Hi, I've got the next project for you. Survey and inspection crews keep asking us for an electric multirotor drone, standing on landing legs, that carries their own sensor heads. They work out of a van, outdoors, often in drizzle, and mend things themselves with hand tools. We'd build about 50 a year. It has to lift a 5 kg head and hover with it for 20 minutes, with take-off mass under 25 kg so that their permits stay simple. Ready to load, and with nothing taken off, it must stand in a van bay 1.7 m long, 1.5 m wide and 0.8 m high.

The heads clamp onto two 12 mm round bars, 155 mm apart, and are up to 400 mm wide, 300 mm long and 350 mm tall below the bars. They need 12 V, a CAN bus and a trigger line. The crews' chargers are for 12-cell lithium packs, 44.4 V. A battery change should need no tools. A broken arm should be replaceable in the field without taking the middle of the aircraft apart. Landings are rough, so plan for about three times the take-off weight on one corner. If one motor quits, there must still be enough lift to bring it down gently. The crew must be able to stop the motors from a distance, and to make the aircraft dead before anyone works on it.

We're a small robotics workshop. We can't lay up carbon laminate, and 50 a year doesn't justify injection moulds, so plan around that. Tell me plainly what you can't prove on paper.

---

## Lift, endurance and rough ground

**1. Loads.** I budget 14.5 kg without payload, so take-off is 19.5 kg, or 191 N. The structure has two load cases:
- 114 N upwards at one motor, 1.6 times a rotor's 71 N.
- 590 N upwards on one skid corner, 590 / 191 = 3.1 times the weight.

**2. Six rotors.**
- Four lose. With one dead, its opposite must idle to keep the aircraft level. The two that are left turn the same way, so the aircraft spins, however large its rotors are.
- Eight on the same 700 mm radius stand 536 mm apart. With the same tip gap their propellers shrink to 420 mm, and disc area falls from 1.61 to 1.11 m². Hover power rises by about a fifth, so 20 minutes would drain the pack chosen below almost flat.
- Six carry 584 mm propellers with 116 mm between tips. With one dead and its opposite idling, four lift 284 N.

**3. Battery.** The chargers fix 12 cells. Hover is estimated at 2,400 W, so 20 minutes takes 800 Wh. A 22 Ah pack holds 44.4 × 22 = 977 Wh and weighs 5.3 kg.

## Getting into the van

**4. Fold the blades, not the arms.** With its blades straight out, the aircraft spans 1,400 + 584 = 1,984 mm, too long for the bay. Fixed propellers could be turned sideways to fit, but would then lie along the outer edge, where they get knocked. Folded back over the arms, the blades lie inside the ring of motors, and these are outermost: 1,470 by 1,282 mm. That fits, so arm hinges would add play and weight for nothing.

Each blade turns on a 5 mm shoulder screw between a milled hub and a cap. Its pull at full speed is estimated at 1,140 N. It acts nearer the hub than the cap, so the screw's M4 core takes about 700 N: 700 / 7.7 = 91 MPa in shear. A wave spring and PTFE discs hold a parked blade by friction.

The rotors themselves turn freely. Two opposite ones could swing their folded blades outward and stretch the aircraft to 2 × (700 + 266) = 1,932 mm. For the van, a red hook-and-loop strap, 20 by 400 mm, therefore goes round both blades and the arm, about 150 mm in from each motor's axis. The six straps are to come with the aircraft as loose kit, but aren't in the model yet. They come off before the power key goes in.

## Drives

**5. Direct drive.** All six axes are alike, and neighbours turn opposite ways.

| | Needed | Available |
|---|---|---|
| Hover | about 0.8 N m | 1.3 N m continuous |
| Full throttle | about 1.7 N m | 2.0 N m peak |
| One motor dead, 48 N a rotor | 48 / 71 × 1.7 = 1.15 N m | 1.3 N m continuous |

A large propeller at 5,500 rpm needs no reducer. Two 8 by 16 mm ball bearings carry each rotor's thrust; their life is to be confirmed on a thrust stand.

## An arm that comes out of a closed hub

**6. Aluminium tube.** We can't laminate, so the arms are drawn 7075-T6 tube, 30 mm with a 1 mm wall. At the outer root clamp, 114 N × 516 mm / 639 mm³ = 92 MPa. At the leg bracket's inner screw hole the drilled section sees 114 N × 424 mm / 545 mm³ = 89 MPa, and three times that at the hole's edge is still well under the yield of 500.

**7. Slit clamps between two plates.** Bolting through the tube would crush a 1 mm wall. Instead, 7075 clamps at radii of 110 and 180 mm stand between two 2 mm plates, 40 mm apart. A landing loads the outer clamp most: 590 × 218 / 70 = 1,840 N.

- The bore is 30.25 ± 0.03 mm for a tube of 30 ± 0.15 mm. That leaves 0.05 mm at the tightest, anodising included, so an arm still slides.
- Closing the widest gap, 0.43 mm, is estimated to stress a clamp to 390 MPa. That rules out 6061, which yields at 275.
- A relief across from the slit leaves a 2.4 mm web as the hinge, which takes much of the bending off its tapped locating hole.
- Each motor leans slightly toward its tip clamps' slit. The slits alternate from arm to arm, so the leans don't add up to a yaw.

## Legs that leave room for the sensor

**8. Skids under the arms.** Legs under the motors would load an arm with 590 × 516 / 639 = 476 MPa, which leaves almost no margin. An upright strut at 328 mm gives 590 × 144 / 639 = 133 MPa. For a stiff leg on three pinned brackets, a load on its corner puts the full 590 N on the side arm, and 295 N, one up and one down, on the diagonal ones. Each skid has that strut under a side arm and two slanted ones under the diagonal arms.

The tubes are 20 by 1.5 mm in 6061, because 7075 doesn't weld well. The arms' axes stand 485 mm up. That leaves 424 mm under the rail hangers and 636 mm between the upright struts.

**9. Payload rails.** Two 12 mm tubes at 155 mm centres sit in rubber grommets, with a spring pin behind each. Their hangers screw to standoffs in the lower plate, so the thin belly carries none of the 5 kg.

## Power, cooling and stopping

**10. Electrics in the hub.** The arm tips are too slim for speed controllers, so each lies on the lower plate beside its arm. An 80 mm fan below blows air up past them. Hover draws 2,400 / 44.4 = 54 A. The distribution board has a 40 A fuse for each motor. A 12 V regulator feeds the payload socket, which also carries CAN and the trigger.

Full throttle draws about 171 A, held there by the speed controllers' limits. A 150 A pack fuse would blow on that in time, and drop the aircraft. A slow fuse carries about 75% of its rating without a time limit, so it takes 171 / 0.75 = 228 A, and the pack has the next common size, 250 A. That is more than the main plugs' 180 A, but the controllers' limits and the motors' own fuses keep overloads off plugs and leads. The pack's fuse is there for a short circuit, estimated at over 2,000 A, which blows it within a second.

**11. Two ways to stop.** The radio's own switched output, or a button under the tail, grounds all six throttle lines, whatever the flight controller does. A power key breaks the main circuit. It passes through the canopy's tail, so the canopy can't come off a live aircraft.

Button and key lie inside the rotor ring, so turning rotors are stopped by radio. If the radio link is lost, the flight controller has to land and stop them by itself, or to stop them at once if the aircraft already stands on the ground. The radio's switched output has to stay as it was when the link drops, because grounding the throttle lines in the air would drop the aircraft. Both settings are still to be made.

**12. Sensing.** Four dampers of 0.2 N/mm under about 90 g float the flight controller at 15 Hz, well below the 55 to 63 Hz of the hovering rotors. The compass stands on a 110 mm mast, away from the main leads.

**13. Cables.** Three phase leads run inside each arm to a keyed plug. Plastic end plugs guard them from the tube's edges, and a foam bung keeps splashes out. Signal and small supply plugs are of different families, so they can't be swapped.

**14. Covers.** Canopy and belly are formed ABS sheet, which needs one simple tool each. Four toggle latches squeeze a 3 mm gasket to 2 mm.

## Making 50 a year

- **Laser-cut, bent where needed:** plates, motor channels, latch seats, catches, propeller caps, battery tray, hangers and foam. No tooling; bends keep an inside radius of at least one thickness.
- **Milled:** clamps, leg brackets, nut bars and propeller hubs.
- **Turned:** posts and end plugs.
- **Sawn and drilled tube:** arms, rails and legs. The legs are then TIG-welded and powder-coated.
- **Formed and routed:** canopy and belly, with draft for release.
- **Printed in PA12:** the mast.
- **Etched, soldered and coated:** the distribution board.
- **Bought:** motors, blades, controllers, battery, regulators, radio, fan, latches and connectors.

## Assembly and service

1. Press nuts and standoffs into the lower plate; pin and screw on the root clamps; add speed controllers and posts.
2. Close the hub with the upper plate.
3. Build each arm with its motor, slide it in, tighten three screws and plug in the motor.
4. Screw the finished legs under the arms.
5. Fit the fan from below. Lower the board through the upper plate's window, then fit the deck electronics and mast.
6. Fit belly and rails. Test rotation and stop functions on a bench supply.
7. Add propellers, tray, battery and canopy, and the power key last.

To change an arm, take off canopy, battery and tray, and unplug the motor. Take off the leg below it by its six bracket screws, because a screw head under the arm sits in the bracket. Then undo three root screws and slide the arm out. Legs, propellers, fan and deck electronics also unscrew with hand tools.

## Check against the brief

| Target | Verdict |
|---|---|
| 5 kg payload | Met on paper: 426 N of lift against 191 N, 2.2 times; thrust to be confirmed on a stand |
| 20 minutes' hover | To be tested; needs 82% of the pack at the estimated power, and a larger pack if that falls short |
| Under 25 kg | Met at 19.5 kg by estimate; one kilogram over still passes |
| Van bay | Met once the straps are added, with the rotors strapped so that the blades lie over the arms: 1,470 × 1,282 × about 700 mm |
| Sensor's clamps and room | Met: 12 mm rails at 155 mm; room 424 mm high, 636 mm wide and 440 mm long, clear of the antennas, for a head of 350, 400 and 300 mm |
| 12 V, CAN, trigger | All three provided, 12 V at up to 5 A; the heads' current has to be asked |
| 12-cell charger | Met on voltage, 12 × 3.7 = 44.4 V; which plug the chargers have is to be asked |
| Battery change without tools | Met: key, latches, straps and plug work by hand |
| Arm change in the field | Met with hand tools; one leg comes off, but the hub stays closed |
| Three times the weight on a corner | Not shown: about 88 MPa estimated at the skid's welds, where yield is about 115, but if the brackets act as pins, the upright strut's weld sees 295 × 260 / 375 = 205 MPa. Before a load test, the skid needs a stronger tube, or a frame calculation that proves the brackets stiff enough |
| One motor dead | Lift met, 284 N against 191 N; yaw control to be tested |
| Drizzle | To be tested; splash protection only, and the fan draws in outside air. If water reaches the electronics, the fan needs a baffle |
| Remote stop, dead for work | Provided; to be proved on the bench, and the landing on a lost radio link in flight |
| No laminating, no injection moulds | Met for everything we make |

**Weak spots still open**
- The legs are unsprung, so a real drop bends them. Ask the crews whether changing a leg will do; if not, the legs need springs.
- Parked rotors turn freely, so the crew has to strap them for the van. A strap left on would stall its rotor at the start, so each needs a bright flag and a line in the start checklist.
- The stop button and key lie inside the rotor ring, so nobody may reach for them while the rotors turn. The automatic landing and stop on a lost radio link must be tested before any aircraft goes out to a crew. If the buyer wants more than one radio to stop turning rotors, a second stop transmitter must be added.
- Full throttle is for bursts only: it takes 1.7 N m, and the motors hold 1.3 N m for good. How long a burst may last must be measured and set as a limit.

design.py (build123d, millimetres) builds the pieces and their assembly, and ends with product, the parts list, where each made piece names the folder of its shop programs. Its other words: bodies: what moves as one, the first standing still; joins: how the copies of a body hold; joints: a tree, each at 0 in the pose drawn; after: joints that move first; holds_by: the pair that keeps a setting, or hand, or load; lifts_off: kept on by its weight, or free to be pulled out; flexible: thin and springy; stops: copies that meet at the end of a range; cables: drawn only; order: each copy with the way it comes from, and how far; show: about six seconds of the product at work; set: formed after fitting; comes_out: pulls right out; slack: loose by nature, but captive; in_place: wound, tied or threaded where it sits; carries: the load of its use; yearly: how many are made in a year; spec: the ratings, loads, sizes and flows of such a product; aside: pushed off its place meanwhile; drives: what moves each axis; tools: tool points with their payload; balances: it walks, flies, swims or balances; tolerances: datums, sizes and fits that matter, by piece. Part 1 of 3:

FILE: design.py
"""Six-arm industrial multirotor. The nose points to -y; the propeller blades are folded back over the arms."""

import functools
import math

from build123d import *


# Layout
ROTOR_R = 700
ARM_Z = 485
ARM_ANGLES = range(0, 360, 60)  # from +x
BAY_ANGLES = range(30, 360, 60)  # the bays between the arms
ROTORS = ["left", "rear left", "rear right", "right", "front right", "front left"]
CLEAR = {3: 3.4, 4: 4.5}  # clearance holes for M3 and M4
PITCH = {3: 0.5, 4: 0.7}
CLINCH, STANDOFF_D = {3: (4.2, 6.3, 1.5), 4: (5.4, 7.9, 2)}, 7.1  # self-clinching nuts (hole, body, height) and M4 standoffs
WASHER = {3: (3.2, 9, 0.8), 4: (4.3, 12, 1)}  # ISO 7093, where a screw's head would bear on ABS

ARM_D, ARM_WALL, ARM_FROM, ARM_TO = 30, 1, 100, 680
ARM_SCATTER = 0.15  # the drawn tube is bought to this either way on any diameter, ovality included
ARM_BORE = ARM_D - 2 * ARM_WALL
BONDED_D = ARM_BORE - 0.1  # of what is bonded into an arm
BAR_L, BAR_W, BAR_TOP = 100, 10, 7  # the leg bracket's nut bar inside the arm, its top below the axis
PLUG_L, PLUG_LIP, PLUG_BORE, PLUG_LEAD_IN = 16, 2, 20.5, 1  # guards the leads at both ends, and lets the motor's plug through
GROOVE_D, GROOVE_FROM, GROOVE_TO = 23, 5.5, 12.5  # round the plug: a locating screw's tip ends here, walled off from the leads
BUNG_T, BUNG_D, BUNG_SLIT, PHASE_DROP = 8, 22, 1, 3  # foam round the leads, which run below the axis, keeps rain out of the arm
PIN_D, PIN_WALL, PIN_SLOT = 3, 0.6, 0.36  # ISO 8752 spring pins
DOWEL_L, DOWEL_Y, PILOT_PLAY = 10, -13, 0.1  # such a pin pilots a root clamp on the lower plate

# Slit clamps: thickness, width, screw spacing, thread, mouths with a lead-in
ROOT_CLAMP = (8, 49, 39, 4, 1)
TIP_CLAMP = (6, 44, 36, 3, 2)
CLAMP_PLAY, CLAMP_SCATTER = 0.25, 0.03  # the largest drawn tube, oval and anodised, slides through a pair of fitted clamps
CLAMP_H, CLAMP_BORE, CLAMP_LEAD_IN, CLAMP_THREAD = 40, ARM_D + CLAMP_PLAY, 0.5, 10
CLAMP_SLIT = 2  # stays open, so that the screw across it squeezes the tube: M4 at 1.2 N m, M3 at 0.6
RELIEF_W, RELIEF_R, RELIEF_WEB = 16, 2, 2.4  # across from the slit: the clamp hinges on this web, not at its locating hole
ROOT_CLAMP_R, TIP_CLAMP_R = (110, 180), (632, 672)
TIP_SLIT_SIDES = (-1, 1) * 3  # a motor leans toward the slit as its clamps close; the side alternates from arm to arm, so that the aircraft does not yaw

# Motor mounts
CHANNEL_W, CHANNEL_FROM = 52, 625
TOP_T, TOP_TO, TOP_FLANGE, TOP_NOSE = 2, 722, 19, 10
UNDER_T, UNDER_TO, UNDER_FLANGE = 1.5, 683, 13
MOTOR_SQUARE, MOTOR_OPENING = 25, 12
MOTOR_Z = ARM_Z + CLAMP_H / 2 + TOP_T

# Motors, 6215 outrunners
MOTOR_D, MOTOR_H, MOTOR_BASE_D, STATOR_D, STACK_H, STACK_Z = 70, 35, 58, 62, 15, 18
MOTOR_TUBE_D, MOTOR_SHAFT_D, MOTOR_BOSS, MOTOR_TOP, SEAT_D, SEAT_THREAD = 22, 8, 6.5, 29.5, 26, 5
SLOTS, MAGNETS, MAGNET_T, AIR_GAP = 24, 28, 2, 0.4
BEARING_D, BEARING_W, BEARING_SPLIT, BEARING_Z = 16, 5, 10.6, (3, 23)  # 688
PILOT_D, PROP_CIRCLE = 6, 18
BOOT_R, BOOT_W, BOOT_H = 38, 13, 4.5  # the boot carries the leads out sideways, past the bell

# Folding propellers
PROP_D, PIVOT_R, PIVOT_D = 584, 26, 5
HUB_W, HUB_FLOOR, HUB_GAP, HUB_CAP = 22, 8, 7, 3
LUG_R, LUG_T, SHANK_W, PTFE_T, WAVE_H = 9, 5.5, 20, 0.5, 0.5
# Blade sections: radius, chord, thickness, angle
BLADE = [(40, 17, 4.6, 0), (50, 21, 5, 5), (70, 34, 5, 16), (100, 45, 4.6, 17), (140, 46, 4, 13), (180, 42, 3.4, 10),
         (220, 35, 2.8, 8), (255, 27, 2.1, 7), (278, 19, 1.5, 6), (PROP_D / 2, 8, 0.8, 6)]

# Legs
LEG_D, LEG_WALL, SKID_X, SLANT_R = 20, 1.5, 328, 300  # a slanted strut aims at its arm's axis at SLANT_R
SKID_Y = SLANT_R * math.sin(math.radians(60))
LEG_DROP, LEG_SPREAD = ARM_Z - LEG_D / 2, SKID_X - SLANT_R / 2
SLANT_L = math.hypot(LEG_DROP, LEG_SPREAD)
ROLL = math.degrees(math.atan2(LEG_SPREAD * math.sin(math.radians(60)), LEG_DROP))  # of a slanted bracket about its arm
RAKE = math.degrees(math.asin(LEG_SPREAD / 2 / SLANT_L))  # of its socket along the arm
BOLT_TURN = math.degrees(math.acos(math.cos(math.radians(ROLL)) / 2))  # of the cross bolt from the skid
ARM_ROLL = [0, -ROLL, ROLL, 0, -ROLL, ROLL]
BRACKET_R, BRACKET_L, BRACKET_W, BRACKET_TOP, WING_Z, WING_ROOT, WING_SCREW = 321, 104, 24, 10, 19.5, 34, 44.5
SOCKET_D, SOCKET_FROM, SOCKET_TO, SOCKET_BOSS, SOCKET_BOLT, BRACKET_BLEND = 20.2, 20, 58, 32, 42, 7
BOLT_HOLE, COPE_LAND = 4.2, 4
KEEPER_SEAT, KEEPER_DEPTH = (9, 6), 3.3  # the head of the screw that keeps the nut bar places the bracket along the arm

PLATE_T, PLATE_FLAT, PLATE_TIP, PLATE_CORNER = 2, 180, 191, 10
LOWER_Z, UPPER_Z = ARM_Z - CLAMP_H / 2, ARM_Z + CLAMP_H / 2 + PLATE_T  # the plates' top faces
ARM_WINDOW, ARM_WINDOW_R = (40, 22), 140
UPPER_WINDOW, TRIM_T, TRIM_LIP = (190, 138, 30), 1, 3  # the board comes out through it
FINGER_WINDOW, FINGER_WINDOW_Y = (40, 30, 8), 102  # over the front and rear motors' plugs
POST_D, POST_R, POST_THREAD = 8, 172, 12
NOSE_TAB, TAIL_TAB = (90, 80, -216), (100, 50, 240)  # for the mast and the power key: width at the root, width and y at the end
MAST_Y, MAST_H, MAST_T, MAST_FOOT, MAST_SCREWS, MAST_STEM, MAST_HEAD = -205, 110, 4, (72, 16), 60, (12, 8), 42
PEG_D, PEG_H, PEG_X, PEG_HOLE = 3.7, 2, 14, 4  # a peg at each end of the mast lets the compass face the nose only

# Electrics
ESC, ESC_R, ESC_SCREWS = (60, 38, 18), 134, 44
PHASE_PLUG, PHASE_AT, PHASE_PITCH, PHASE_GRIP = (10, 19, 8), (-ESC[0] / 2, -8.5, 9.5), 3.8, 0.04  # MR60, in the speed controller's inner end
BOARD_FLAT, BOARD_T, BOARD_POST, BOARD_CORNER, BOARD_HOLE_R = 65, 2, 10, 8, 66
BOARD_Z = LOWER_Z + BOARD_POST + BOARD_T  # its top face
XT60, XT60_PINS, XT60_HOLE, XT60_PLUG = (16, 15.6, 8.2), 7.2, 4.5, 9  # upright, so that the plug is pulled through the upper plate's window
XT60_AT, THROTTLE_AT, OUTLET_AT = (40, 18), (47, 2), (36, -3)  # in a bay
OUTLET_BAYS = (30, 330, 210, 150)  # for the three regulators and the fan
MAIN_PADS, MAIN_PAD_Y, MAIN_PAD_HOLE = 14, 10, 5.8
LINK_AT, STOPS_AT = (0, -30), [(15, 26), (-15, 26)]
# JST's locking plugs, GH for signals and XA for supplies: pitch, the socket's length beyond its pins, its depth and height, the plug's height above it
JST = {"GH": (1.25, 4.5, 4.2, 4, 3.3), "XA": (2.5, 5, 6.4, 7.6, 3)}
JST_WALL, JST_ARM, JST_BARB = 0.6, 0.5, 0.3
UNIT, UNIT_EARS, UNIT_SCREWS = (44, 26, 12), (59, 10, 1.5), 51  # case of a regulator or the radio
UNIT_AT = [(128, 52), (128, -52), (-128, -52), (-128, 52)]
PAYLOAD_OUTLET, COAX_AT, COAX_PLUG = (-10, 0), [(-8, 6), (8, 6)], (3.6, 4, 5, 9)  # on a unit's top; MCX: the nose and the grip, across and long
PILOT_BOX, PILOT_Y, PILOT_SCREWS, PILOT_PLATE = (84, 44, 14), -152, 60, (124, 54)  # flight controller
# Its sockets: series, poles, and place on its top
PILOT_PORTS = {"link": ("GH", 10, 0, 4), "rear supply": ("XA", 3, 32, -8), "front supply": ("XA", 3, 32, 10), "tail panel": ("GH", 4, -20, 15), "radio": ("GH", 6, -32, 4),
               "payload switch": ("GH", 2, -34, -7), "receiver": ("GH", 6, 0, -15), "buzzer": ("GH", 2, 16, -15), "payload": ("GH", 4, -16, -15)}
DAMPER_D, DAMPER_H, DAMPER_NECK, DAMPER_GRID = 15, 12, 7, (104, 36)
RECEIVER_D, RECEIVER_H, RECEIVER_SCREWS = 50, 14, 32
MAIN_PLUG, MAIN_NOSE, MAIN_AT, MAIN_FOOT, MAIN_SCREWS = (26, 24, 14), 17, (50, 144), 3, 35
CONTACT_D, CONTACT_L, CONTACT_GRIP, CONTACT_SLIT, MAIN_PLAY = 6, 15, 0.04, 0.6, 0.3  # slit pins spring into the plug's sleeves, and take about 40 N to pull
MAIN_Z = UPPER_Z + MAIN_FOOT + MAIN_PLUG[2] / 2
KEY_Y, KEY_D, KEY_FROM, KEY_TO, KEY_WAIST, KEY_HOLE = 228, 32, 12, 58, 6, 35  # the power key's socket; its grip, from the socket's mouth, stands out of the canopy's tail
FAN_S, FAN_T, FAN_PITCH, FAN_HOLE, FAN_BORE, FAN_HUB, FAN_STRUT, FAN_BLADES = 80, 15, 71.5, 4.3, 76, 35, 3, 7
GUARD_WIRE, GUARD_PITCH = 1.6, 7
BATTERY, BATTERY_CORNER, PAD_T, STRAP_W, STRAP_T, STRAP_Y = (150, 210, 85), 4, 3, 20, 1.5, 45
TRAY_T, TRAY_LIFT, TRAY_GRID, TRAY_EAR, TRAY_WINDOW, TRAY_CORNER = 2, 20, (170, 144), 18, (110, 120, 15), 4  # its screws lie outside the battery
TRAY_SIDE, TRAY_STOP, STOP_PAD = (118, 18), (62, 30), (58, 22, 3)  # side flanges, end stops and their pads: length and height
TRAY_W, TRAY_L = BATTERY[0] + 2 * TRAY_T + 2, BATTERY[1] + 2 * (TRAY_T + PAD_T)
TRAY_Z = UPPER_Z + TRAY_LIFT
MAIN_LEAD, MOTOR_LEAD, LEAD_BEND = 8.5, 3.4, 3.4  # 6 and 14 AWG in silicone; a lead's bend radius in diameters

RIM_Z, CANOPY_T, CANOPY_FOOT = ARM_Z - ARM_D / 2, 1.3, 370  # the canopy is drawn from 2 mm sheet
# Control rows of the canopy: y, crown z, spine's edge x and z, valley x and z, shoulder's edge x and z, x at the foot
CANOPY = [
    (-346, 412, 12, 409, 24, 406, 49, 399, 61),
    (-340, 480, 20, 470, 32, 463, 59, 449, 79),
    (-322, 540, 42, 521, 52, 499, 94, 489, 111),
    (-280, 602, 68, 580, 83, 533, 144, 522, 157),
    (-220, 653, 92, 633, 110, 565, 188, 540, 199),
    (-140, 688, 108, 671, 127, 599, 210, 552, 224),
    (-60, 702, 112, 686, 132, 618, 222, 560, 237),
    (10, 700, 112, 684, 132, 620, 225, 557, 241),
    (70, 693, 106, 679, 127, 595, 208, 531, 233),
    (140, 681, 93, 669, 116, 565, 183, 521, 201),
    (200, 658, 74, 650, 97, 548, 169, 518, 186),
    (240, 589, 52, 582, 83, 531, 167, 515, 182),
    (272, 490, 41, 490, 101, 512, 173, 514, 187),
    (300, 419, 59, 426, 131, 505, 177, 516, 191),
    (314, 400, 70, 403, 140, 443, 172, 460, 188),
    (322, 392, 74, 395, 144, 400, 170, 406, 184),
]
NOTCH_R, NOTCH_FLARE, NOTCH_FROM = 16, 21, 205  # where an arm leaves the canopy
BLANK_Y, BLANK_HOLE, BLANK_HEAD, BLANK_TALL, BLANK_CROWN, BLANK_DEEP, BLANK_RAMP, BLANK_WALL = 175, 12, 15.5, 1.6, 1, 9.5, 3.8, 1.1  # the blanking plug at the back of the crown
BELLY_T, GASKET_T, GASKET_W, SEAM = 1.45, 3, 8, 2  # the belly is drawn from 1.5 sheet; the rim squeezes the gasket by a third
# The gasket cushions the rim and stops drips; the fan blows outside air over board, speed controllers and battery, and it leaves round arms and brackets
FLANGE_Z, FLANGE_LIP = RIM_Z - SEAM, 1  # top of the belly's flange, and how far it passes the rim, which so never misses the gasket
BELLY_STANDOFF, BELLY_SCREW, BELLY_HOLE = 6, (165, 32), 5  # a standoff in each bay of the lower plate
PAN_Z = LOWER_Z - BELLY_STANDOFF  # inside of the pan
PAN_FLAT, PAN_TIP, PAN_CORNER, PAN_DRAFT, PAN_BLEND, MOUTH_BLEND = 192, 203, 30, 45, 6, 4
CHIN_Y, CHIN_INSIDE, CHIN_BLEND = -266, 432, 12
CHIN_Z = CHIN_INSIDE - BELLY_T
CHIN_MOUTH, CHIN_FLOOR = (90, 60, 66, 50), (44, 54, 30, 26)  # to its side, front and rear, and its corner radius
RECESS, RECESS_Y, RECESS_DRAFT, RECESS_BLEND = (33, 60, 7), -331, 10, 4  # in the chin, for the nose latch's seat
BRACKET_BAY_R, BRACKET_BAY_W = 258, 70  # the flange is cut back, so that the belly drops past the slanted brackets
FAN_OPENING = (FAN_S + 2, FAN_S + 2, 4)
FITTING_D, FITTING_HOLE, FITTING_DEPTH, FITTING_HEAD, FITTING_FACE = 12, 12.2, 20, 1.5, 9  # M12 x 0.75 barrels
CHIN_FITTINGS = [(-16, CHIN_Y), (16, CHIN_Y)]  # payload socket and buzzer
TAIL_FITTINGS = [(x, 228) for x in (-35, -56, 42, -78, 78)]  # lamp, arming button, stop button and two antennas
STOP_HEAD, STOP_HEAD_H, STOP_TRAVEL, LENS_H, WHIP_L = 24, 8, 3, 10, 90

# Toggle latches, size 40, on slanted seats under the flange, so that they draw the canopy down
LATCH_T, LATCH_TAIL, LATCH_RIVETS, LATCH_HOLE = 0.8, 21, (-6.5, -17), 2.7
LEVER_L, LEVER_W, LEVER_Z, LEVER_R, LEVER_PIN = 25, 9.4, 6.5, 3.8, 2
LEVER_BACK = 1.4  # the lever's back starts this far behind its pin, and stops on the base once the bail has left the hook
BAIL_D, BAIL_X, BAIL_Z, BAIL_REACH, BAIL_W = 1.8, -4, 3.6, 14.1, 15  # it pulls 2.9 past centre, so the tab takes about 5 N to lift
LATCH_AIMS = [((0, -200), (0, -1)), ((100, -196), (1, 0)), ((-100, -196), (-1, 0)), ((0, 150), (0, 1))]  # nose, sides
LATCH_SLANT, LATCH_BACK = 35, 3  # from level; its pivot behind the seat's bend
WEDGE_T, WEDGE_W, WEDGE_TOP, WEDGE_LEG, WEDGE_CORNER, WEDGE_SCREWS = 2, 22, 21, 25, 3, [(-15, -5.5), (-15, 5.5)]  # the seat
CATCH_T, CATCH_W, CATCH_R, CATCH_HOOK, CATCH_SCREW, CATCH_L = 1.2, 8, 1.2, 3.5, 16, 22
CATCH_SLOT, CATCH_NUT, BOND_LINE = 6.4, (12, 1, 5), 0.05  # the slot sets the latch's pull from outside, about 25 N; a bonded nut: foot, its thickness, height
RIVET_D, RIVET_HOLE, RIVET_HEAD, RIVET_RIM, RIVET_CROWN, RIVET_BULB, RIVET_MANDREL = 2.4, 2.5, 5, 0.35, 1, 3.5, 1.55

# Payload rails, 12 mm at 155 centres
RAIL_D, RAIL_WALL, RAIL_L, RAIL_PITCH, RAIL_PIN_L = 12, 1, 200, 155, 20
HANGER_T, HANGER_W, HANGER_FOOT, HANGER_SCREW, HANGER_DROP, HANGER_Y = 2, 32, 19, 12, 19, 52
HANGER_PITCH, HANGER_EYE = 20, 12  # a driver passes the rail on either side
HANGER_STANDOFF, HANGER_PASS, GROMMET_HOLE, GROMMET_D, GROMMET_LIP = 10, 9, 16, 21, 2  # the standoffs pass clear through the belly
RAIL_PIN_Y = HANGER_Y + HANGER_SCREW - HANGER_T - GROMMET_LIP - PIN_D / 2  # a pin behind each grommet stops the rail

UP = (Align.CENTER, Align.CENTER, Align.MIN)
DOWN = (Align.CENTER, Align.CENTER, Align.MAX)
FLIP = Rot(180, 0, 0)


def grid(x, y):
    return [(i * x / 2, j * y / 2) for i in (-1, 1) for j in (-1, 1)]


def turned(angle, x, y=0):
    c, s = math.cos(math.radians(angle)), math.sin(math.radians(angle))
    return (x * c - y * s, x * s + y * c)


def clamp_screws(sizes, radii, angles, *sides):
    return [turned(a, r, s * sizes[2] / 2) for a in angles for r in radii for s in sides]


ROOT_SCREWS = clamp_screws(ROOT_CLAMP, ROOT_CLAMP_R, ARM_ANGLES, -1, 1)
ROOT_DOWELS = [turned(a, r, DOWEL_Y) for a in ARM_ANGLES for r in ROOT_CLAMP_R]
ROOT_LOCATORS = [turned(a, ROOT_CLAMP_R[0]) for a in ARM_ANGLES]
TIP_SCREWS, TIP_LOCATOR = clamp_screws(TIP_CLAMP, TIP_CLAMP_R, [0], -1, 1), (TIP_CLAMP_R[1], 0)
BOARD_HOLES = [turned(a, BOARD_HOLE_R) for a in (60, 120, 240, 300)]
BAR_SCREWS = [(-WING_SCREW, 4), (0, 3), (WING_SCREW, 4)]  # place and thread: the keeper lies between the bracket's two
POSTS = [turned(a, POST_R) for a in BAY_ANGLES]
ESC_HOLES = [turned(a, ESC_R + s * ESC_SCREWS / 2) for a in BAY_ANGLES for s in (-1, 1)]
UNIT_HOLES = [(x + s * UNIT_SCREWS / 2, y) for x, y in UNIT_AT for s in (-1, 1)]
MAIN_HOLES = [at for s in (-1, 1) for at in ((MAIN_AT[0], MAIN_AT[1] + s * MAIN_SCREWS / 2), (s * MAIN_SCREWS / 2, KEY_Y))]
MAST_HOLES, RECEIVER_HOLES = [(s * MAST_SCREWS / 2, MAST_Y) for s in (-1, 1)], [(0, s * RECEIVER_SCREWS / 2) for s in (-1, 1)]
UPPER_NUTS = UNIT_HOLES + MAIN_HOLES + MAST_HOLES
FAN_HOLES = grid(FAN_PITCH, FAN_PITCH)
BELLY_SCREWS = [turned(a, *BELLY_SCREW) for a in BAY_ANGLES]
DAMPERS = [(x, PILOT_Y + y) for x, y in grid(*DAMPER_GRID)]
HANGERS = grid(RAIL_PITCH, 2 * HANGER_Y)
HANGER_SCREWS = [(x + s * HANGER_PITCH / 2, y) for x, y in HANGERS for s in (-1, 1)]
PROP_SCREWS = [turned(a, PROP_CIRCLE / 2) for a in range(45, 360, 90)]
PIVOTS = [(0, PIVOT_R), (0, -PIVOT_R)]
# In a latch's seat: its slanted face from the end of the bend, the latch on it, and the middle of the hook that the bail lies in
WEDGE_FACE = Pos(0, 0, -2 * WEDGE_T) * Rot(0, -LATCH_SLANT, 0) * FLIP * Pos(0, 0, 2 * WEDGE_T)
LATCH_PLACE = WEDGE_FACE * Pos(-LATCH_BACK, 0, 0)
HOOK = (LATCH_PLACE * Pos(BAIL_REACH + CATCH_R - BAIL_D / 2, 0, BAIL_Z)).position


# Canopy and belly

def smooth(points, steps):
    """Points along the cubic B-spline of these control points."""
    p, out = [points[0] * 2 - points[1], *points, points[-1] * 2 - points[-2]], []
    for i in range((len(points) - 1) * steps + 1):
        k = min(i // steps, len(points) - 2)
        f = i / steps - k
        out.append((p[k] * (1 - f) ** 3 + p[k + 1] * (3 * f**3 - 6 * f**2 + 4) + p[k + 2] * (1 + 3 * f + 3 * f**2 - 3 * f**3) + p[k + 3] * f**3) / 6)
    return out


def canopy_section(y, crown, spine_x, spine_z, valley_x, valley_z, edge_x, edge_z, foot_x):
    """Across the canopy from foot to foot: skirt, crowned shoulder, valley, flank and spine."""
    spine, valley, edge, foot = (Vector(x, y, z) for x, z in ((spine_x, spine_z), (valley_x, valley_z), (edge_x, edge_z), (foot_x, CANOPY_FOOT)))
    half = [Vector(0.6 * spine_x, y, crown - 0.2 * (crown - spine_z)), spine, spine + (valley - spine) * 0.35, spine + (valley - spine) * 0.72, valley, valley + (edge - valley) * 0.16,
            valley + (edge - valley) * 0.7 + Vector(0, 0, 0.1 * (valley_z - edge_z)), edge, edge + (foot - edge) * 0.25, foot]
    return smooth([*(Vector(-p.X, p.Y, p.Z) for p in reversed(half)), Vector(0, y, crown), *half], 3)


@functools.cache
def canopy_body(wall=0):
    """The canopy's outer body, or the room a wall further in. Both run on below the rim."""
    net = list(zip(*(smooth(column, 3) for column in zip(*(canopy_section(*row) for row in CANOPY)))))
    sections = []
    for i, row in enumerate(net):
        before, after, points = net[max(i - 1, 0)], net[min(i + 1, len(net) - 1)], []
        for j, point in enumerate(row):
            normal = (row[min(j + 1, len(row) - 1)] - row[max(j - 1, 0)]).cross(after[j] - before[j]).normalized()
            points.append(point - normal * wall if 0 < i < len(net) - 1 else point)
        sections.append(Wire([Edge.make_spline(points, parameters=list(range(len(points)))), Edge.make_line(points[-1], points[0])]))
    return Solid.make_loft(sections)


@functools.cache
def rim_points():
    """Points round the canopy's rim, anticlockwise from the nose, each with its inward normal."""
    rim = max(canopy_body().split(Plane.XY.offset(RIM_Z)).faces().filter_by(GeomType.PLANE), key=lambda f: f.area).outer_wire()
    start = min((k / 2000 for k in range(2000)), key=lambda t: (rim @ t).Y + abs((rim @ t).X))
    way = math.copysign(1, (rim % start).X)
    return [(rim @ (t := (start + way * k / 120) % 1), Vector(0, 0, way).cross(rim % t)) for k in range(120)]


def flange_outline(inset=0):
    """The rim's outline with its lip, cut back round the four slanted leg brackets and behind the catches."""
    with BuildSketch() as outline:
        with BuildLine():
            Spline([tuple(p + n * (inset - FLANGE_LIP))[:2] for p, n in rim_points()], periodic=True)
        make_face()
        for angle, roll in zip(ARM_ANGLES, ARM_ROLL):
            if roll:
                with Locations(Rot(0, 0, angle) * Pos(BRACKET_BAY_R + 100, 0)):
                    RectangleRounded(200 + 2 * inset, BRACKET_BAY_W + 2 * inset, 10 + inset, mode=Mode.SUBTRACT)
        for catch in catch_planes():
            back = catch.origin - catch.x_dir * (CATCH_R + CATCH_T)
            back += catch.z_dir * ((RIM_Z - back.Z) / catch.z_dir.Z)
            with Locations(Location((back.X, back.Y), math.degrees(math.atan2(catch.x_dir.Y, catch.x_dir.X)))):
                RectangleRounded(2 * CATCH_W, 2 * CATCH_W, 3.5, align=(Align.MIN, Align.CENTER), mode=Mode.SUBTRACT)
    return outline.sketch


def on_canopy(start, way):
    """Where a line from inside leaves the canopy, and the outward normal there."""
    point, normal = max(canopy_body().faces().sort_by(SortBy.AREA)[-1].find_intersection_points(Axis(start, way)), key=lambda hit: hit[0].dot(Vector(*way)))
    return point, normal * math.copysign(1, normal.dot(Vector(*way)))


def blank_plane():
    """The seat of the blanking plug, on the edge of its hole."""
    point, normal = on_canopy((0, BLANK_Y, RIM_Z), (0, 0, 1))
    return Plane(point, x_dir=(1, 0, 0), z_dir=(0, normal.Y, normal.Z)).offset(-0.05)


@functools.cache
def catch_planes():
    """For each catch: the middle of its hook, x out of the skirt and z up along it."""
    planes = []
    for (x, y), way in LATCH_AIMS:
        hook_z = FLANGE_Z - BELLY_T + HOOK.Z
        z = hook_z + CATCH_SCREW
        for _ in range(3):
            point, normal = on_canopy((x, y, z), (*way, 0))
            up = normal.cross(Vector(0, 0, 1).cross(normal)).normalized()
            origin = point + normal * (CATCH_T + CATCH_R) - up * CATCH_SCREW
            z += hook_z - origin.Z
        planes.append(Plane(origin, x_dir=normal, z_dir=up))
    return planes


def seat_places():
    """For each latch: its seat on the flange's underside, x toward the catch."""
    outs = [Vector(catch.x_dir.X, catch.x_dir.Y).normalized() for catch in catch_planes()]
    return [Plane(catch.origin - out * HOOK.X - Vector(0, 0, HOOK.Z), x_dir=out, z_dir=(0, 0, 1)).location for catch, out in zip(catch_planes(), outs)]


def seat_holes():
    return [tuple((seat * Pos(x, y)).position)[:2] for seat in seat_places() for x, y in WEDGE_SCREWS]


def notch_outline():
    """Round over the arm, and flaring to the rim so that the canopy drops on."""
    x, z = turned(NOTCH_FLARE, NOTCH_R)
    foot = x + (z + NOTCH_R + 4) * math.tan(math.radians(NOTCH_FLARE))
    with BuildSketch() as notch:
        with BuildLine():
            ThreePointArc((x, z), (0, NOTCH_R), (-x, z))
            Polyline((-x, z), (-foot, -NOTCH_R - 4), (foot, -NOTCH_R - 4), (x, z))
        make_face()
    return notch.sketch


def make_canopy():
    with BuildPart() as canopy:
        add(canopy_body())
        split(bisect_by=Plane.XY.offset(RIM_Z))
        add(canopy_body(CANOPY_T), mode=Mode.SUBTRACT)
        for angle in ARM_ANGLES:
            across = Plane((*turned(angle, NOTCH_FROM), ARM_Z), x_dir=turned(angle, 0, 1), z_dir=turned(angle, 1))
            extrude(across * notch_outline(), amount=170, mode=Mode.SUBTRACT)
        with Locations(*(plane.location * Pos(-CATCH_T - CATCH_R, 0, CATCH_SCREW) * Rot(0, 90, 0) for plane in catch_planes())):
            Cylinder(CLEAR[3] / 2, 10, rotation=(0, 0, 60), mode=Mode.SUBTRACT)
        with Locations(blank_plane()):
            Cylinder(BLANK_HOLE / 2, 10, rotation=(0, 0, 60), mode=Mode.SUBTRACT)
        with Locations(Location((0, KEY_Y, MAIN_Z), (-90, 0, 60))):
            Cylinder(KEY_HOLE / 2, KEY_TO, align=UP, mode=Mode.SUBTRACT)
    return canopy.part


def hub_outline(flat, tip, corner):
    """A hexagon with a flat to each bay and a clipped corner to each arm."""
    with BuildSketch() as outline:
        RegularPolygon(flat, 6, major_radius=False)
        RegularPolygon(tip, 6, major_radius=False, rotation=30, mode=Mode.INTERSECT)
        fillet(outline.vertices(), corner)
    return outline.sketch


def rounded(long, wide, corner):
    with BuildSketch() as outline:
        RectangleRounded(long, wide, corner)
    return outline.sketch


def drafted(outline, floor, draft, wall):
    """From an outline at the flange down to a floor, narrowing by the draft, and a wall larger all round."""
    slope, lap = math.tan(math.radians(draft)), wall / math.cos(math.radians(draft))
    return Solid.make_loft([outline.wire().offset_2d(lap - (FLANGE_Z - z) * slope).moved(Pos(0, 0, z)) for z in (floor, FLANGE_Z + 1)], ruled=True)


def chin_hollow(wall):
    """Steep at the nose and shallow at the sides."""
    depth, sections = FLANGE_Z - CHIN_INSIDE, []
    for z in (CHIN_INSIDE - wall, FLANGE_Z + 1):
        side, front, rear, corner = (a + (b - a) * (FLANGE_Z - z) / depth + wall * math.hypot(1, (b - a) / depth) for a, b in zip(CHIN_MOUTH, CHIN_FLOOR))
        sections.append(Pos(0, CHIN_Y + (rear - front) / 2, z) * rounded(2 * side, front + rear, corner).wire())
    chin = Solid.make_loft(sections, ruled=True)
    recess = drafted(Pos(0, RECESS_Y) * rounded(*RECESS), CHIN_Z - 1, -RECESS_DRAFT, -wall)
    with BuildPart() as hollow:
        add(chin.fillet(CHIN_BLEND + wall, chin.edges().group_by(Axis.Z)[0]))
        add(recess, mode=Mode.SUBTRACT)
        fillet([edge for edge in hollow.edges(Select.NEW) if edge.center().Z < FLANGE_Z], RECESS_BLEND + wall)
        split(bisect_by=Plane.YZ)
        mirror(about=Plane.YZ)
    return hollow.part


def belly_form(outside):
    """All that lies above the belly's outside, or above its inside: the flange, the pan under the hub and the chin under the nose."""
    wall = BELLY_T if outside else 0
    pan = drafted(hub_outline(PAN_FLAT, PAN_TIP, PAN_CORNER), PAN_Z - wall, PAN_DRAFT, wall)
    hollows = [pan.fillet(PAN_BLEND + wall, pan.edges().group_by(Axis.Z)[0]), chin_hollow(wall)]
    with BuildPart() as form:
        with Locations((0, 0, FLANGE_Z - wall)):
            Box(ROTOR_R, 1.2 * ROTOR_R, 10, align=UP)
        add(hollows)
        fillet([edge for mouth in form.faces().filter_by(Plane.XY).sort_by(Axis.Z)[-2].inner_wires() for edge in mouth.edges()], MOUTH_BLEND - wall)
    return form.part


def make_belly():
    with BuildPart() as belly:
        extrude(flange_outline(), amount=RIM_Z, dir=(0, 0, 1))
        add(belly_form(outside=True), mode=Mode.INTERSECT)
        add(belly_form(outside=False), mode=Mode.SUBTRACT)
        with BuildSketch():
            for places, d in ((BELLY_SCREWS, BELLY_HOLE), (HANGER_SCREWS, HANGER_PASS), (seat_holes(), CLEAR[3]), (CHIN_FITTINGS + TAIL_FITTINGS, FITTING_HOLE)):
                with Locations(*places):
                    Circle(d / 2)
            RectangleRounded(*FAN_OPENING)
        extrude(amount=RIM_Z, mode=Mode.SUBTRACT)
    return belly.part


def make_gasket():
    with BuildPart() as gasket:
        with BuildSketch():
            add(flange_outline())
            add(flange_outline(GASKET_W), mode=Mode.SUBTRACT)
        extrude(amount=GASKET_T)
    return gasket.part


def make_canopy_catch():
    outer = CATCH_R + CATCH_T
    with BuildPart() as catch:
        with BuildSketch(Plane.XZ):
            with BuildLine():
                FilletPolyline((-outer, CATCH_L), (-outer, -outer), (CATCH_HOOK, -outer), radius=outer)
                FilletPolyline((-CATCH_R, CATCH_L), (-CATCH_R, -CATCH_R), (CATCH_HOOK, -CATCH_R), radius=CATCH_R)
                Line((-outer, CATCH_L), (-CATCH_R, CATCH_L))
                Line((CATCH_HOOK, -outer), (CATCH_HOOK, -CATCH_R))
            make_face()
        extrude(amount=CATCH_W / 2, both=True)
        fillet(catch.edges().filter_by(Axis.X).group_by(Axis.Z)[-1], CATCH_W / 4)
        with BuildSketch(Plane.YZ):
            with Locations((0, CATCH_SCREW)):
                SlotOverall(CATCH_SLOT, CLEAR[3], rotation=90)
        extrude(amount=-outer, mode=Mode.SUBTRACT)
    return catch.part


def make_latch_seat():
    """Its top lies under the flange on z = 0, the bend toward the rim at +x."""
    on_leg = lambda back, depth: tuple((WEDGE_FACE * Pos(-back, 0, -depth)).position)[::2]
    with BuildPart() as seat:
        with BuildSketch(Plane.XZ):
            with BuildLine():
                for depth in (0, WEDGE_T):
                    Line((-WEDGE_TOP, -depth), (0, -depth))
                    ThreePointArc((0, -depth), (2 * WEDGE_T - depth, -2 * WEDGE_T), on_leg(0, depth))
                    Line(on_leg(0, depth), on_leg(WEDGE_LEG, depth))
                Line((-WEDGE_TOP, 0), (-WEDGE_TOP, -WEDGE_T))
                Line(on_leg(WEDGE_LEG, 0), on_leg(WEDGE_LEG, WEDGE_T))
            make_face()
        extrude(amount=WEDGE_W / 2, both=True)
        fillet(seat.edges().filter_by(lambda edge: abs(edge.length - WEDGE_T) < 0.01), WEDGE_CORNER)
        with Locations(*WEDGE_SCREWS):
            Cylinder(CLINCH[3][0] / 2, WEDGE_T, align=DOWN, mode=Mode.SUBTRACT)
        with Locations(*(LATCH_PLACE * Pos(x, 0) for x in LATCH_RIVETS)):
            Cylinder(RIVET_HOLE / 2, WEDGE_T, align=DOWN, mode=Mode.SUBTRACT)
    return seat.part


# Hub

def plate_blank():
    with BuildSketch() as plate:
        add(hub_outline(PLATE_FLAT, PLATE_TIP, PLATE_CORNER))
        with PolarLocations(ARM_WINDOW_R, 6):
            SlotOverall(*ARM_WINDOW, mode=Mode.SUBTRACT)
        with Locations(*ROOT_SCREWS, *POSTS):
            Circle(CLEAR[4] / 2, mode=Mode.SUBTRACT)
    return plate.sketch


def make_lower_plate():
    with BuildPart() as plate:
        with BuildSketch():
            add(plate_blank())
            Circle(FAN_BORE / 2, mode=Mode.SUBTRACT)
            for places, d in ((ESC_HOLES + BOARD_HOLES, CLEAR[3]), (BELLY_SCREWS + HANGER_SCREWS, STANDOFF_D), (FAN_HOLES, CLINCH[4][0]), (ROOT_DOWELS, PIN_D + 2 * PILOT_PLAY)):
                with Locations(*places):
                    Circle(d / 2, mode=Mode.SUBTRACT)
        extrude(amount=PLATE_T)
    return plate.part


def make_upper_plate():
    with BuildPart() as plate:
        with BuildSketch() as outline:
            add(plate_blank())
            for root, end, y in (NOSE_TAB, TAIL_TAB):
                s = math.copysign(1, y)
                Polygon((-s * root / 2, s * PLATE_FLAT), (s * root / 2, s * PLATE_FLAT), (s * end / 2, y), (-s * end / 2, y), align=None)
                fillet([v for v in outline.vertices() if s * v.Y > PLATE_FLAT - 1 and abs(v.X) < root / 2 + 1], PLATE_CORNER / 2)
            RectangleRounded(*UPPER_WINDOW, mode=Mode.SUBTRACT)
            with GridLocations(0, 2 * FINGER_WINDOW_Y, 1, 2):
                RectangleRounded(*FINGER_WINDOW, mode=Mode.SUBTRACT)
            for places, d in ((DAMPERS, DAMPER_NECK), (ROOT_LOCATORS + grid(*TRAY_GRID), CLEAR[4]), (UPPER_NUTS, CLINCH[3][0]), ([(PEG_X, MAST_Y)], PEG_HOLE)):
                with Locations(*places):
                    Circle(d / 2, mode=Mode.SUBTRACT)
        extrude(amount=PLATE_T)
    return plate.part


def slit_clamp(sizes, locator):
    """About the arm's axis x, with the slit at +y and a lead-in at +x or at both mouths. The locating screw comes from above (1) or below (-1)."""
    thick, wide, spacing, thread, mouths = sizes
    with BuildPart() as clamp:
        Box(thick, wide, CLAMP_H)
        Cylinder(CLAMP_BORE / 2, thick, rotation=(0, 90, 0), mode=Mode.SUBTRACT)
        chamfer(clamp.edges().filter_by(GeomType.CIRCLE).sort_by(Axis.X)[-mouths:], CLAMP_LEAD_IN)
        with Locations((0, spacing / 2)):
            Box(thick, spacing, CLAMP_SLIT, mode=Mode.SUBTRACT)
            Cylinder(CLEAR[thread] / 2, CLAMP_H, align=UP, mode=Mode.SUBTRACT)
            Cylinder(thread / 2, CLAMP_H, align=DOWN, mode=Mode.SUBTRACT)
        with Locations(Pos(0, -spacing / 2, CLAMP_H / 2), Pos(0, -spacing / 2, -CLAMP_H / 2) * FLIP):
            Cylinder(thread / 2, CLAMP_THREAD, align=DOWN, mode=Mode.SUBTRACT)
            Cylinder((thread - PITCH[thread]) / 2, CLAMP_H / 2, align=DOWN, mode=Mode.SUBTRACT)
        Cylinder(thread / 2, CLAMP_H, align=UP if locator > 0 else DOWN, mode=Mode.SUBTRACT)
        with BuildSketch(Plane.YZ):
            with Locations((-CLAMP_BORE / 2 - RELIEF_WEB, 0)):
                RectangleRounded(wide, RELIEF_W, RELIEF_R, align=(Align.MAX, Align.CENTER))
        extrude(amount=thick, both=True, mode=Mode.SUBTRACT)
    return clamp.part


def make_root_clamp():
    with BuildPart() as clamp:
        add(slit_clamp(ROOT_CLAMP, 1))
        with Locations((0, DOWEL_Y, -CLAMP_H / 2 + DOWEL_L - PLATE_T)):
            Cylinder(PIN_D / 2, DOWEL_L, align=DOWN, mode=Mode.SUBTRACT)
            Cone(PIN_D / 2, 0, 0.3 * PIN_D, align=UP, mode=Mode.SUBTRACT)
    return clamp.part


def make_tip_clamp():
    return slit_clamp(TIP_CLAMP, -1)


def make_post():
    with BuildPart() as post:
        Cylinder(POST_D / 2, CLAMP_H, align=UP)
        chamfer(post.edges().filter_by(GeomType.CIRCLE), 0.3)
        with Locations(Pos(0, 0, CLAMP_H), FLIP):
            Cylinder(2, POST_THREAD, align=DOWN, mode=Mode.SUBTRACT)  # M4
            Cylinder(1.65, POST_THREAD + 3, align=DOWN, mode=Mode.SUBTRACT)
    return post.part


def make_mast():
    with BuildPart() as mast:
        with BuildSketch():
            SlotOverall(*MAST_FOOT)
            with GridLocations(MAST_SCREWS, 0, 2, 1):
                Circle(CLEAR[3] / 2, mode=Mode.SUBTRACT)
        extrude(amount=MAST_T)
        with BuildSketch(Plane.XY.offset(MAST_H)):
            Circle(MAST_HEAD / 2)
            with Locations(*RECEIVER_HOLES):
                Circle(CLEAR[3] / 2, mode=Mode.SUBTRACT)
        extrude(amount=-MAST_T)
        Cone(MAST_STEM[0] / 2, MAST_STEM[1] / 2, MAST_H, align=UP)
        fillet(mast.faces().filter_by(GeomType.CONE).edges().filter_by(GeomType.CIRCLE), MAST_T / 2)
        with Locations(Pos(PEG_X, 0, MAST_H), Pos(PEG_X, 0, 0) * FLIP):
            Cylinder(PEG_D / 2, PEG_H, align=UP)
        chamfer(mast.edges().group_by(Axis.Z)[0] + mast.edges().group_by(Axis.Z)[-1], 0.5)
    return mast.part


def bent_channel(wide, flange, t, start, end):
    """A sheet channel along x, its web's outside on z = 0, flanges up, bent at a radius of one thickness."""
    with BuildPart() as channel:
        with BuildSketch(Plane.YZ.offset(start)):
            RectangleRounded(wide, 2 * flange + 4 * t, 2 * t, align=(Align.CENTER, Align.MIN))
            with Locations((0, t)):
                RectangleRounded(wide - 2 * t, 2 * flange + 4 * t, t, align=(Align.CENTER, Align.MIN), mode=Mode.SUBTRACT)
            Rectangle(2 * wide, 2 * flange, mode=Mode.INTERSECT)
        extrude(amount=end - start)
    return channel.part


def tray_floor():
    """A cross with four ears, which leaves the arms' clamp screws free."""
    with BuildSketch() as floor:
        Rectangle(TRAY_W - 4 * TRAY_T, TRAY_GRID[1])
        Rectangle(TRAY_STOP[0], TRAY_L - 4 * TRAY_T)
        with GridLocations(0, TRAY_GRID[1], 1, 2):
            RectangleRounded(TRAY_GRID[0] + TRAY_EAR - TRAY_CORNER, TRAY_EAR, TRAY_CORNER)
        fillet([v for v in floor.vertices() if abs(v.X) < TRAY_STOP[0] and abs(v.Y) < BATTERY[1] / 2], TRAY_CORNER)
        RectangleRounded(*TRAY_WINDOW, mode=Mode.SUBTRACT)
        with Locations(*grid(*TRAY_GRID)):
            Circle(CLEAR[4] / 2, mode=Mode.SUBTRACT)
    return floor.sketch


def make_battery_tray():
    with BuildPart() as tray:
        for turn, span, (long, high) in ((90, TRAY_W, TRAY_SIDE), (0, TRAY_L, TRAY_STOP)):
            channel = bent_channel(span, high, TRAY_T, -long / 2, long / 2)
            add(Rot(0, 0, turn) * channel.fillet(TRAY_CORNER, channel.edges().filter_by(Axis.Y).group_by(Axis.Z)[-1]))
        extrude(rounded(*TRAY_WINDOW), amount=TRAY_T, mode=Mode.SUBTRACT)
        extrude(tray_floor(), amount=TRAY_T)
    return tray.part


def make_battery_pad():
    with BuildPart() as pad:
        with BuildSketch():
            RectangleRounded(BATTERY[0] - 4, TRAY_GRID[1] + TRAY_EAR, TRAY_CORNER)
            RectangleRounded(STOP_PAD[0], BATTERY[1] - 4, TRAY_CORNER)
            RectangleRounded(*TRAY_WINDOW, mode=Mode.SUBTRACT)
        extrude(amount=PAD_T)
    return pad.part


def make_stop_pad():
    with BuildPart() as pad:
        extrude(rounded(*STOP_PAD), amount=PAD_T)
    return pad.part


def make_controller_plate():
    with BuildPart() as plate:
        with BuildSketch():
            RectangleRounded(*PILOT_PLATE, 9)
            RectangleRounded(44, 30, 8, mode=Mode.SUBTRACT)
            with Locations(*grid(*DAMPER_GRID)):
                Circle(DAMPER_NECK / 2, mode=Mode.SUBTRACT)
            with GridLocations(PILOT_SCREWS, 0, 2, 1):
                Circle(CLEAR[3] / 2, mode=Mode.SUBTRACT)
        extrude(amount=PLATE_T)
    return plate.part


def make_distribution_board():
    with BuildPart() as board:
        with BuildSketch() as outline:
            RegularPolygon(BOARD_FLAT, 6, major_radius=False)
            fillet(outline.vertices(), BOARD_CORNER)
            pins = [turned(a, XT60_AT[0], XT60_AT[1] + s * XT60_PINS / 2) for a in BAY_ANGLES for s in (-1, 1)]
            for places, d in ((BOARD_HOLES, 3.2), (pins, XT60_HOLE), ([(s * MAIN_PADS / 2, MAIN_PAD_Y) for s in (-1, 1)], MAIN_PAD_HOLE)):
                with Locations(*places):
                    Circle(d / 2, mode=Mode.SUBTRACT)
        extrude(amount=BOARD_T)
    return board.part


def make_rail_hanger():
    with BuildPart() as hanger:
        with BuildSketch(Plane.YZ):
            with BuildLine():
                low = -HANGER_DROP - HANGER_EYE
                FilletPolyline((0, low), (0, 0), (-HANGER_FOOT, 0), radius=2 * HANGER_T)
                FilletPolyline((-HANGER_T, low), (-HANGER_T, -HANGER_T), (-HANGER_FOOT, -HANGER_T), radius=HANGER_T)
                Line((0, low), (-HANGER_T, low))
                Line((-HANGER_FOOT, 0), (-HANGER_FOOT, -HANGER_T))
            make_face()
        extrude(amount=HANGER_W / 2, both=True)
        fillet(hanger.edges().filter_by(Axis.Y).group_by(Axis.Z)[0], HANGER_EYE)
        fillet(hanger.edges().filter_by(Axis.Z).group_by(Axis.Y)[0], 4)
        with Locations(Location((0, 0, -HANGER_DROP), (-90, 0, 0))):
            Cylinder(GROMMET_HOLE / 2, 4 * HANGER_T, mode=Mode.SUBTRACT)
        with Locations((0, -HANGER_SCREW, 0)):
            with GridLocations(HANGER_PITCH, 0, 2, 1):
                Hole(CLEAR[4] / 2)
    return hanger.part


def tube(d, wall, start, end, plane=Plane.YZ):
    with BuildPart() as length:
        with BuildSketch(plane.offset(start)):
            Circle(d / 2)
            Circle(d / 2 - wall, mode=Mode.SUBTRACT)
        extrude(amount=end - start)
    return length.part


def make_payload_rail():
    with BuildPart() as rail:
        add(tube(RAIL_D, RAIL_WALL, -RAIL_L / 2, RAIL_L / 2))
        with GridLocations(2 * RAIL_PIN_Y, 0, 2, 1):
            Cylinder(PIN_D / 2, 2 * RAIL_D, rotation=(90, 0, 0), mode=Mode.SUBTRACT)
    return rail.part


# Arms and motor mounts

def arm_tube(roll):
    """A locating screw clocks each end; the leg bracket's three holes are rolled round by its angle."""
    with BuildPart() as arm:
        add(tube(ARM_D, ARM_WALL, ARM_FROM, ARM_TO))
        for at, sizes, side in ((ROOT_LOCATORS[0], ROOT_CLAMP, UP), (TIP_LOCATOR, TIP_CLAMP, DOWN)):
            with Locations(at):
                Cylinder((sizes[3] + PILOT_PLAY) / 2, ARM_D, align=side, mode=Mode.SUBTRACT)
        for x, thread in BAR_SCREWS:
            with Locations(Location((BRACKET_R + x, 0, 0), (roll, 0, 0))):
                Cylinder(CLEAR[thread] / 2, ARM_D, align=DOWN, mode=Mode.SUBTRACT)
    return arm.part


def make_side_arm():
    return arm_tube(0)


def make_diagonal_arm_a():
    return arm_tube(-ROLL)


def make_diagonal_arm_b():
    return arm_tube(ROLL)


def make_nut_bar():
    """About the arm's axis; its round back lies in the bottom of the bore."""
    with BuildPart() as bar:
        with BuildSketch(Plane.YZ):
            with Locations((0, -BAR_TOP)):
                Rectangle(BAR_W, BAR_TOP, align=(Align.CENTER, Align.MAX))
            Circle(ARM_BORE / 2, mode=Mode.INTERSECT)
        extrude(amount=BAR_L / 2, both=True)
        for x, thread in BAR_SCREWS:
            with Locations((x, 0)):
                Hole(thread / 2)
    return bar.part


def make_end_plug():
    with BuildPart() as plug:
        Cylinder(ARM_D / 2, PLUG_LIP, align=DOWN)
        Cylinder(BONDED_D / 2, PLUG_L, align=UP)
        chamfer(plug.edges().group_by(Axis.Z)[-1], PLUG_LEAD_IN)
        add(tube(ARM_D, (ARM_D - GROOVE_D) / 2, GROOVE_FROM, GROOVE_TO, Plane.XY), mode=Mode.SUBTRACT)
        Hole(PLUG_BORE / 2)
    return plug.part


def make_lead_bung():
    """Closed-cell foam at its free size; slit, so that it slips over the three leads."""
    with BuildPart() as bung:
        with BuildSketch():
            Circle(BUNG_D / 2)
            with Locations((-PHASE_DROP, 0)):
                SlotCenterToCenter(2 * PHASE_PITCH, MOTOR_LEAD, rotation=90, mode=Mode.SUBTRACT)
                Rectangle(BUNG_D, BUNG_SLIT, align=(Align.MAX, Align.CENTER), mode=Mode.SUBTRACT)
        extrude(amount=BUNG_T)
    return bung.part

def make_motor_channel():
    """Drawn flanges up: the motor stands on z = 0."""
    with BuildPart() as channel:
        add(bent_channel(CHANNEL_W, TOP_FLANGE, TOP_T, CHANNEL_FROM, TOP_TO))
        fillet(channel.edges().filter_by(Axis.Y).group_by(Axis.Z)[-1].group_by(Axis.X)[-1], TOP_NOSE)
        with Locations((ROTOR_R, 0)):
            Hole(MOTOR_OPENING / 2)
            with GridLocations(MOTOR_SQUARE, MOTOR_SQUARE, 2, 2):
                Hole(CLEAR[4] / 2)
        with Locations(*TIP_SCREWS):
            Hole(CLEAR[3] / 2)
    return channel.part


def make_under_channel():
    with BuildPart() as channel:
        add(bent_channel(CHANNEL_W, UNDER_FLANGE, UNDER_T, CHANNEL_FROM, UNDER_TO))
        fillet(channel.edges().filter_by(Axis.Y).group_by(Axis.Z)[-1], 2)
        with Locations(*TIP_SCREWS, TIP_LOCATOR):
            Hole(CLEAR[3] / 2)
    return channel.part


# Legs

def socket_place(rake):
    """In a bracket: where the strut's axis meets the arm's, with z up the strut."""
    return Pos((SLANT_R if rake else SKID_X) - BRACKET_R, 0, 0) * Rot(0, -rake, 0)


def bracket_outline(rake):
    inner, outer = ((socket_place(rake) * Pos(s * SOCKET_BOSS / 2, 0, -SOCKET_TO)).position for s in (-1, 1))
    with BuildSketch() as outline:
        Polygon((-BRACKET_L / 2, -BRACKET_TOP), (-BRACKET_L / 2, -WING_Z), (-WING_ROOT, -WING_Z), (inner.X, inner.Z), (outer.X, outer.Z),
                (WING_ROOT, -WING_Z), (BRACKET_L / 2, -WING_Z), (BRACKET_L / 2, -BRACKET_TOP), align=None)
        fillet([v for v in outline.vertices() if abs(abs(v.X) - WING_ROOT) < 0.01], BRACKET_BLEND)
        fillet([v for v in outline.vertices() if v.Y < -SOCKET_BOLT or abs(v.X) > WING_SCREW and v.Y < -BRACKET_TOP - 1], 2)
    return outline.sketch


def leg_bracket(rake):
    with BuildPart() as bracket:
        extrude(Plane.XZ * bracket_outline(rake), amount=BRACKET_W / 2, both=True)
        Cylinder(ARM_D / 2, 2 * BRACKET_L, rotation=(0, 90, 0), mode=Mode.SUBTRACT)
        with GridLocations(2 * WING_SCREW, 0, 2, 1):
            Cylinder(CLEAR[4] / 2, WING_Z, align=DOWN, mode=Mode.SUBTRACT)
        with BuildSketch():
            SlotOverall(*KEEPER_SEAT, rotation=90)
        extrude(amount=-ARM_D / 2 - KEEPER_DEPTH, mode=Mode.SUBTRACT)
        with Locations(socket_place(rake) * Pos(0, 0, -SOCKET_FROM)):
            Cylinder(SOCKET_D / 2, SOCKET_TO, align=DOWN, mode=Mode.SUBTRACT)
        with Locations(socket_place(rake) * Pos(0, 0, -SOCKET_TO)):
            Cone(SOCKET_D / 2 + 0.5, SOCKET_D / 2, 0.5, align=UP, mode=Mode.SUBTRACT)  # lead-in
        with Locations(socket_place(rake) * Pos(0, 0, -SOCKET_BOLT) * Rot(90, 0, 0)):
            Cylinder(BOLT_HOLE / 2, 2 * BRACKET_W, mode=Mode.SUBTRACT)
    return bracket.part


def make_upright_bracket():
    return leg_bracket(0)


def make_slanted_bracket():
    return leg_bracket(RAKE)


def make_skid():
    with BuildPart() as skid:
        add(tube(LEG_D, LEG_WALL, -SKID_Y - LEG_D, SKID_Y + LEG_D))
        for s in (-1, 1):
            split(bisect_by=Plane((s * SKID_Y, 0, 0), z_dir=(-s, -1, 0)))
    return skid.part


def make_upright_strut():
    with BuildPart() as strut:
        add(tube(LEG_D, LEG_WALL, COPE_LAND, LEG_DROP - SOCKET_FROM, Plane.XY))
        Cylinder(LEG_D / 2, 2 * LEG_D, rotation=(0, 90, 0), mode=Mode.SUBTRACT)  # coped to the skid
        with Locations((0, 0, LEG_DROP - SOCKET_BOLT)):
            Cylinder(BOLT_HOLE / 2, 2 * LEG_D, rotation=(0, 90, 0), mode=Mode.SUBTRACT)
    return strut.part


def slanted_strut(turn):
    with BuildPart() as strut:
        add(tube(LEG_D, LEG_WALL, -LEG_D, SLANT_L - SOCKET_FROM, Plane.XY))
        split(bisect_by=Plane((0, 0, 0), z_dir=(-1, 0, 1)))  # mitred to the skid, which lies along x
        with Locations(Pos(0, 0, SLANT_L - SOCKET_BOLT) * Rot(0, 0, turn)):
            Cylinder(BOLT_HOLE / 2, 2 * LEG_D, rotation=(0, 90, 0), mode=Mode.SUBTRACT)
    return strut.part


def make_slanted_strut_a():
    return slanted_strut(BOLT_TURN)


def make_slanted_strut_b():
    return slanted_strut(-BOLT_TURN)


# Propellers

def propeller_bar():
    with BuildSketch() as bar:
        SlotCenterToCenter(2 * PIVOT_R, HUB_W, rotation=90)
        with Locations(*PROP_SCREWS):
            Circle(CLEAR[3] / 2, mode=Mode.SUBTRACT)
    return bar.sketch


def make_propeller_hub():
    with BuildPart() as hub:
        extrude(propeller_bar(), amount=HUB_FLOOR + HUB_GAP)
        with Locations(*(Pos(0, s * (PIVOT_R + HUB_W - SHANK_W / 2), HUB_FLOOR) for s in (-1, 1))):
            Box(2 * HUB_W, 2 * HUB_W, HUB_GAP, align=UP, mode=Mode.SUBTRACT)  # the block between the steps stops both blades
        Hole(PILOT_D / 2)
        with Locations(*PIVOTS):
            Hole(2)  # M4
    return hub.part


def make_propeller_cap():
    with BuildPart() as cap:
        extrude(propeller_bar(), amount=HUB_CAP)
        with Locations(*PIVOTS):
            Hole(PIVOT_D / 2 + 0.05)
    return cap.part


def blade(hand):
    """A carbon blade along x from its pivot, the leading edge toward hand * y."""
    sections = []
    for r, chord, thick, angle in BLADE:
        camber = 0.03 * chord * min(angle / 6, 1)
        side = lambda f, s: turned(angle, (0.4 - f) * chord, 4 * camber * f * (1 - f) + s * (1.25 * thick * math.sqrt(f) * (1 - f) + 0.15 * f))
        outline = [*(side(f, 1) for f in (1, 0.7, 0.4, 0.15, 0.03, 0)), *(side(f, -1) for f in (0.03, 0.15, 0.4, 0.7, 1))]
        points = [Vector(r - PIVOT_R, hand * y, LUG_T / 2 + z) for y, z in outline]
        sections.append(Face(Wire([Edge.make_spline(points, parameters=list(range(len(points)))), Edge.make_line(points[-1], points[0])])))
    with BuildPart() as part:
        with BuildSketch():
            Circle(LUG_R)
            Polygon((0, -LUG_R), (7, -SHANK_W / 2), (18, -SHANK_W / 2), (18, SHANK_W / 2), (7, SHANK_W / 2), (0, LUG_R), align=None)
        extrude(amount=LUG_T)
        loft([Pos(0, hand * 1.7 * (k == 0), 0) * section for k, section in enumerate(sections)])
        Hole(PIVOT_D / 2 + 0.05)
    return part.part


def make_blade_ccw():
    return blade(1)


def make_blade_cw():
    return blade(-1)


# Bought motor

def make_motor_base():
    with BuildPart() as base:
        with BuildSketch():
            Circle(MOTOR_BASE_D / 2)
            with PolarLocations(20, 3, 180, 270):
                SlotOverall(14, 9, rotation=90, mode=Mode.SUBTRACT)  # air inlets
        extrude(amount=3)
        Cylinder(MOTOR_TUBE_D / 2, BEARING_Z[1] + BEARING_W, align=UP)
        with Locations((0, BOOT_R)):
            Box(BOOT_W, BOOT_R - MOTOR_TUBE_D, BOOT_H, align=(Align.CENTER, Align.MAX, Align.MIN))
        with GridLocations(MOTOR_SQUARE, MOTOR_SQUARE, 2, 2):
            Cylinder(4.5, MOTOR_BOSS, align=UP)
            Hole(2)  # M4
        Hole(BEARING_D / 2 - 1.5)
        Cylinder(BEARING_D / 2, BEARING_Z[0] + BEARING_W, align=UP, mode=Mode.SUBTRACT)
        with Locations((0, 0, BEARING_Z[1])):
            Cylinder(BEARING_D / 2, BEARING_W, align=UP, mode=Mode.SUBTRACT)
    return base.part


def make_motor_stator():
    with BuildPart() as stator:
        with BuildSketch(Plane.XY.offset(STACK_Z)):
            Circle(STATOR_D / 2)
            with PolarLocations(STATOR_D / 2, SLOTS, 180 / SLOTS):
                Rectangle(22, 1.2, mode=Mode.SUBTRACT)
            Circle(MOTOR_TUBE_D / 2, mode=Mode.SUBTRACT)
        extrude(amount=STACK_H / 2, both=True)
        with BuildSketch(Plane.XY.offset(STACK_Z)):
            with PolarLocations(STATOR_D / 2 - 6, SLOTS):
                Rectangle(8.5, 3.8)  # coils
        extrude(amount=STACK_H / 2 + 2.5, both=True)
    return stator.part


def make_motor_magnets():
    inner = STATOR_D / 2 + AIR_GAP
    with BuildPart() as magnets:
        with BuildSketch(Plane.XY.offset(STACK_Z)):
            Circle(inner + MAGNET_T)
            Circle(inner, mode=Mode.SUBTRACT)
            with PolarLocations(inner, MAGNETS):
                Rectangle(1.6 * MAGNET_T, 1.2, mode=Mode.SUBTRACT)
        extrude(amount=STACK_H / 2, both=True)
    return magnets.part


def make_motor_bell():
    ring, rim, race = STATOR_D / 2 + AIR_GAP + MAGNET_T, MOTOR_H - 3, BEARING_SPLIT / 2 - 0.3
    with BuildPart() as bell:
        with BuildSketch(Plane.XZ):
            Polygon((0, 1), (race, 1), (race, BEARING_Z[0]), (MOTOR_SHAFT_D / 2, BEARING_Z[0]), (MOTOR_SHAFT_D / 2, BEARING_Z[1] + BEARING_W),
                    (race, BEARING_Z[1] + BEARING_W), (race, MOTOR_TOP), (ring, MOTOR_TOP), (ring, 5.5), (MOTOR_D / 2, 5.5), (MOTOR_D / 2, rim - 1.5),
                    (MOTOR_D / 2 - 1.5, rim), (SEAT_D / 2, rim), (SEAT_D / 2, MOTOR_H), (PILOT_D / 2 - 0.02, MOTOR_H),
                    (PILOT_D / 2 - 0.02, MOTOR_H + 3.5), (PILOT_D / 2 - 0.5, MOTOR_H + 4), (0, MOTOR_H + 4), align=None)
        revolve()
        with BuildSketch(Plane.XY.offset(MOTOR_TOP)) as windows:
            Circle(STATOR_D / 2 - 1)
            Circle(SEAT_D / 2 + 2, mode=Mode.SUBTRACT)
            with PolarLocations(MOTOR_D / 4, 6):
                Rectangle(MOTOR_D / 2, 5, mode=Mode.SUBTRACT)  # spokes
            fillet(windows.vertices(), 2)
        extrude(amount=3, mode=Mode.SUBTRACT)
        with Locations(*((x, y, MOTOR_H) for x, y in PROP_SCREWS)):
            Cylinder(1.5, SEAT_THREAD, align=DOWN, mode=Mode.SUBTRACT)  # M3
    return bell.part


# Bought electrics

def cased_unit(size, holes, corner=3):
    """A case with M3 holes in its underside."""
    with BuildPart() as case:
        Box(*size, align=UP)
        fillet(case.edges().filter_by(Axis.Z), corner)
        chamfer(case.edges().group_by(Axis.Z)[-1], 0.8)
        with GridLocations(holes, 0, 2, 1):
            Cylinder(1.5, 5, align=UP, mode=Mode.SUBTRACT)
    return case.part
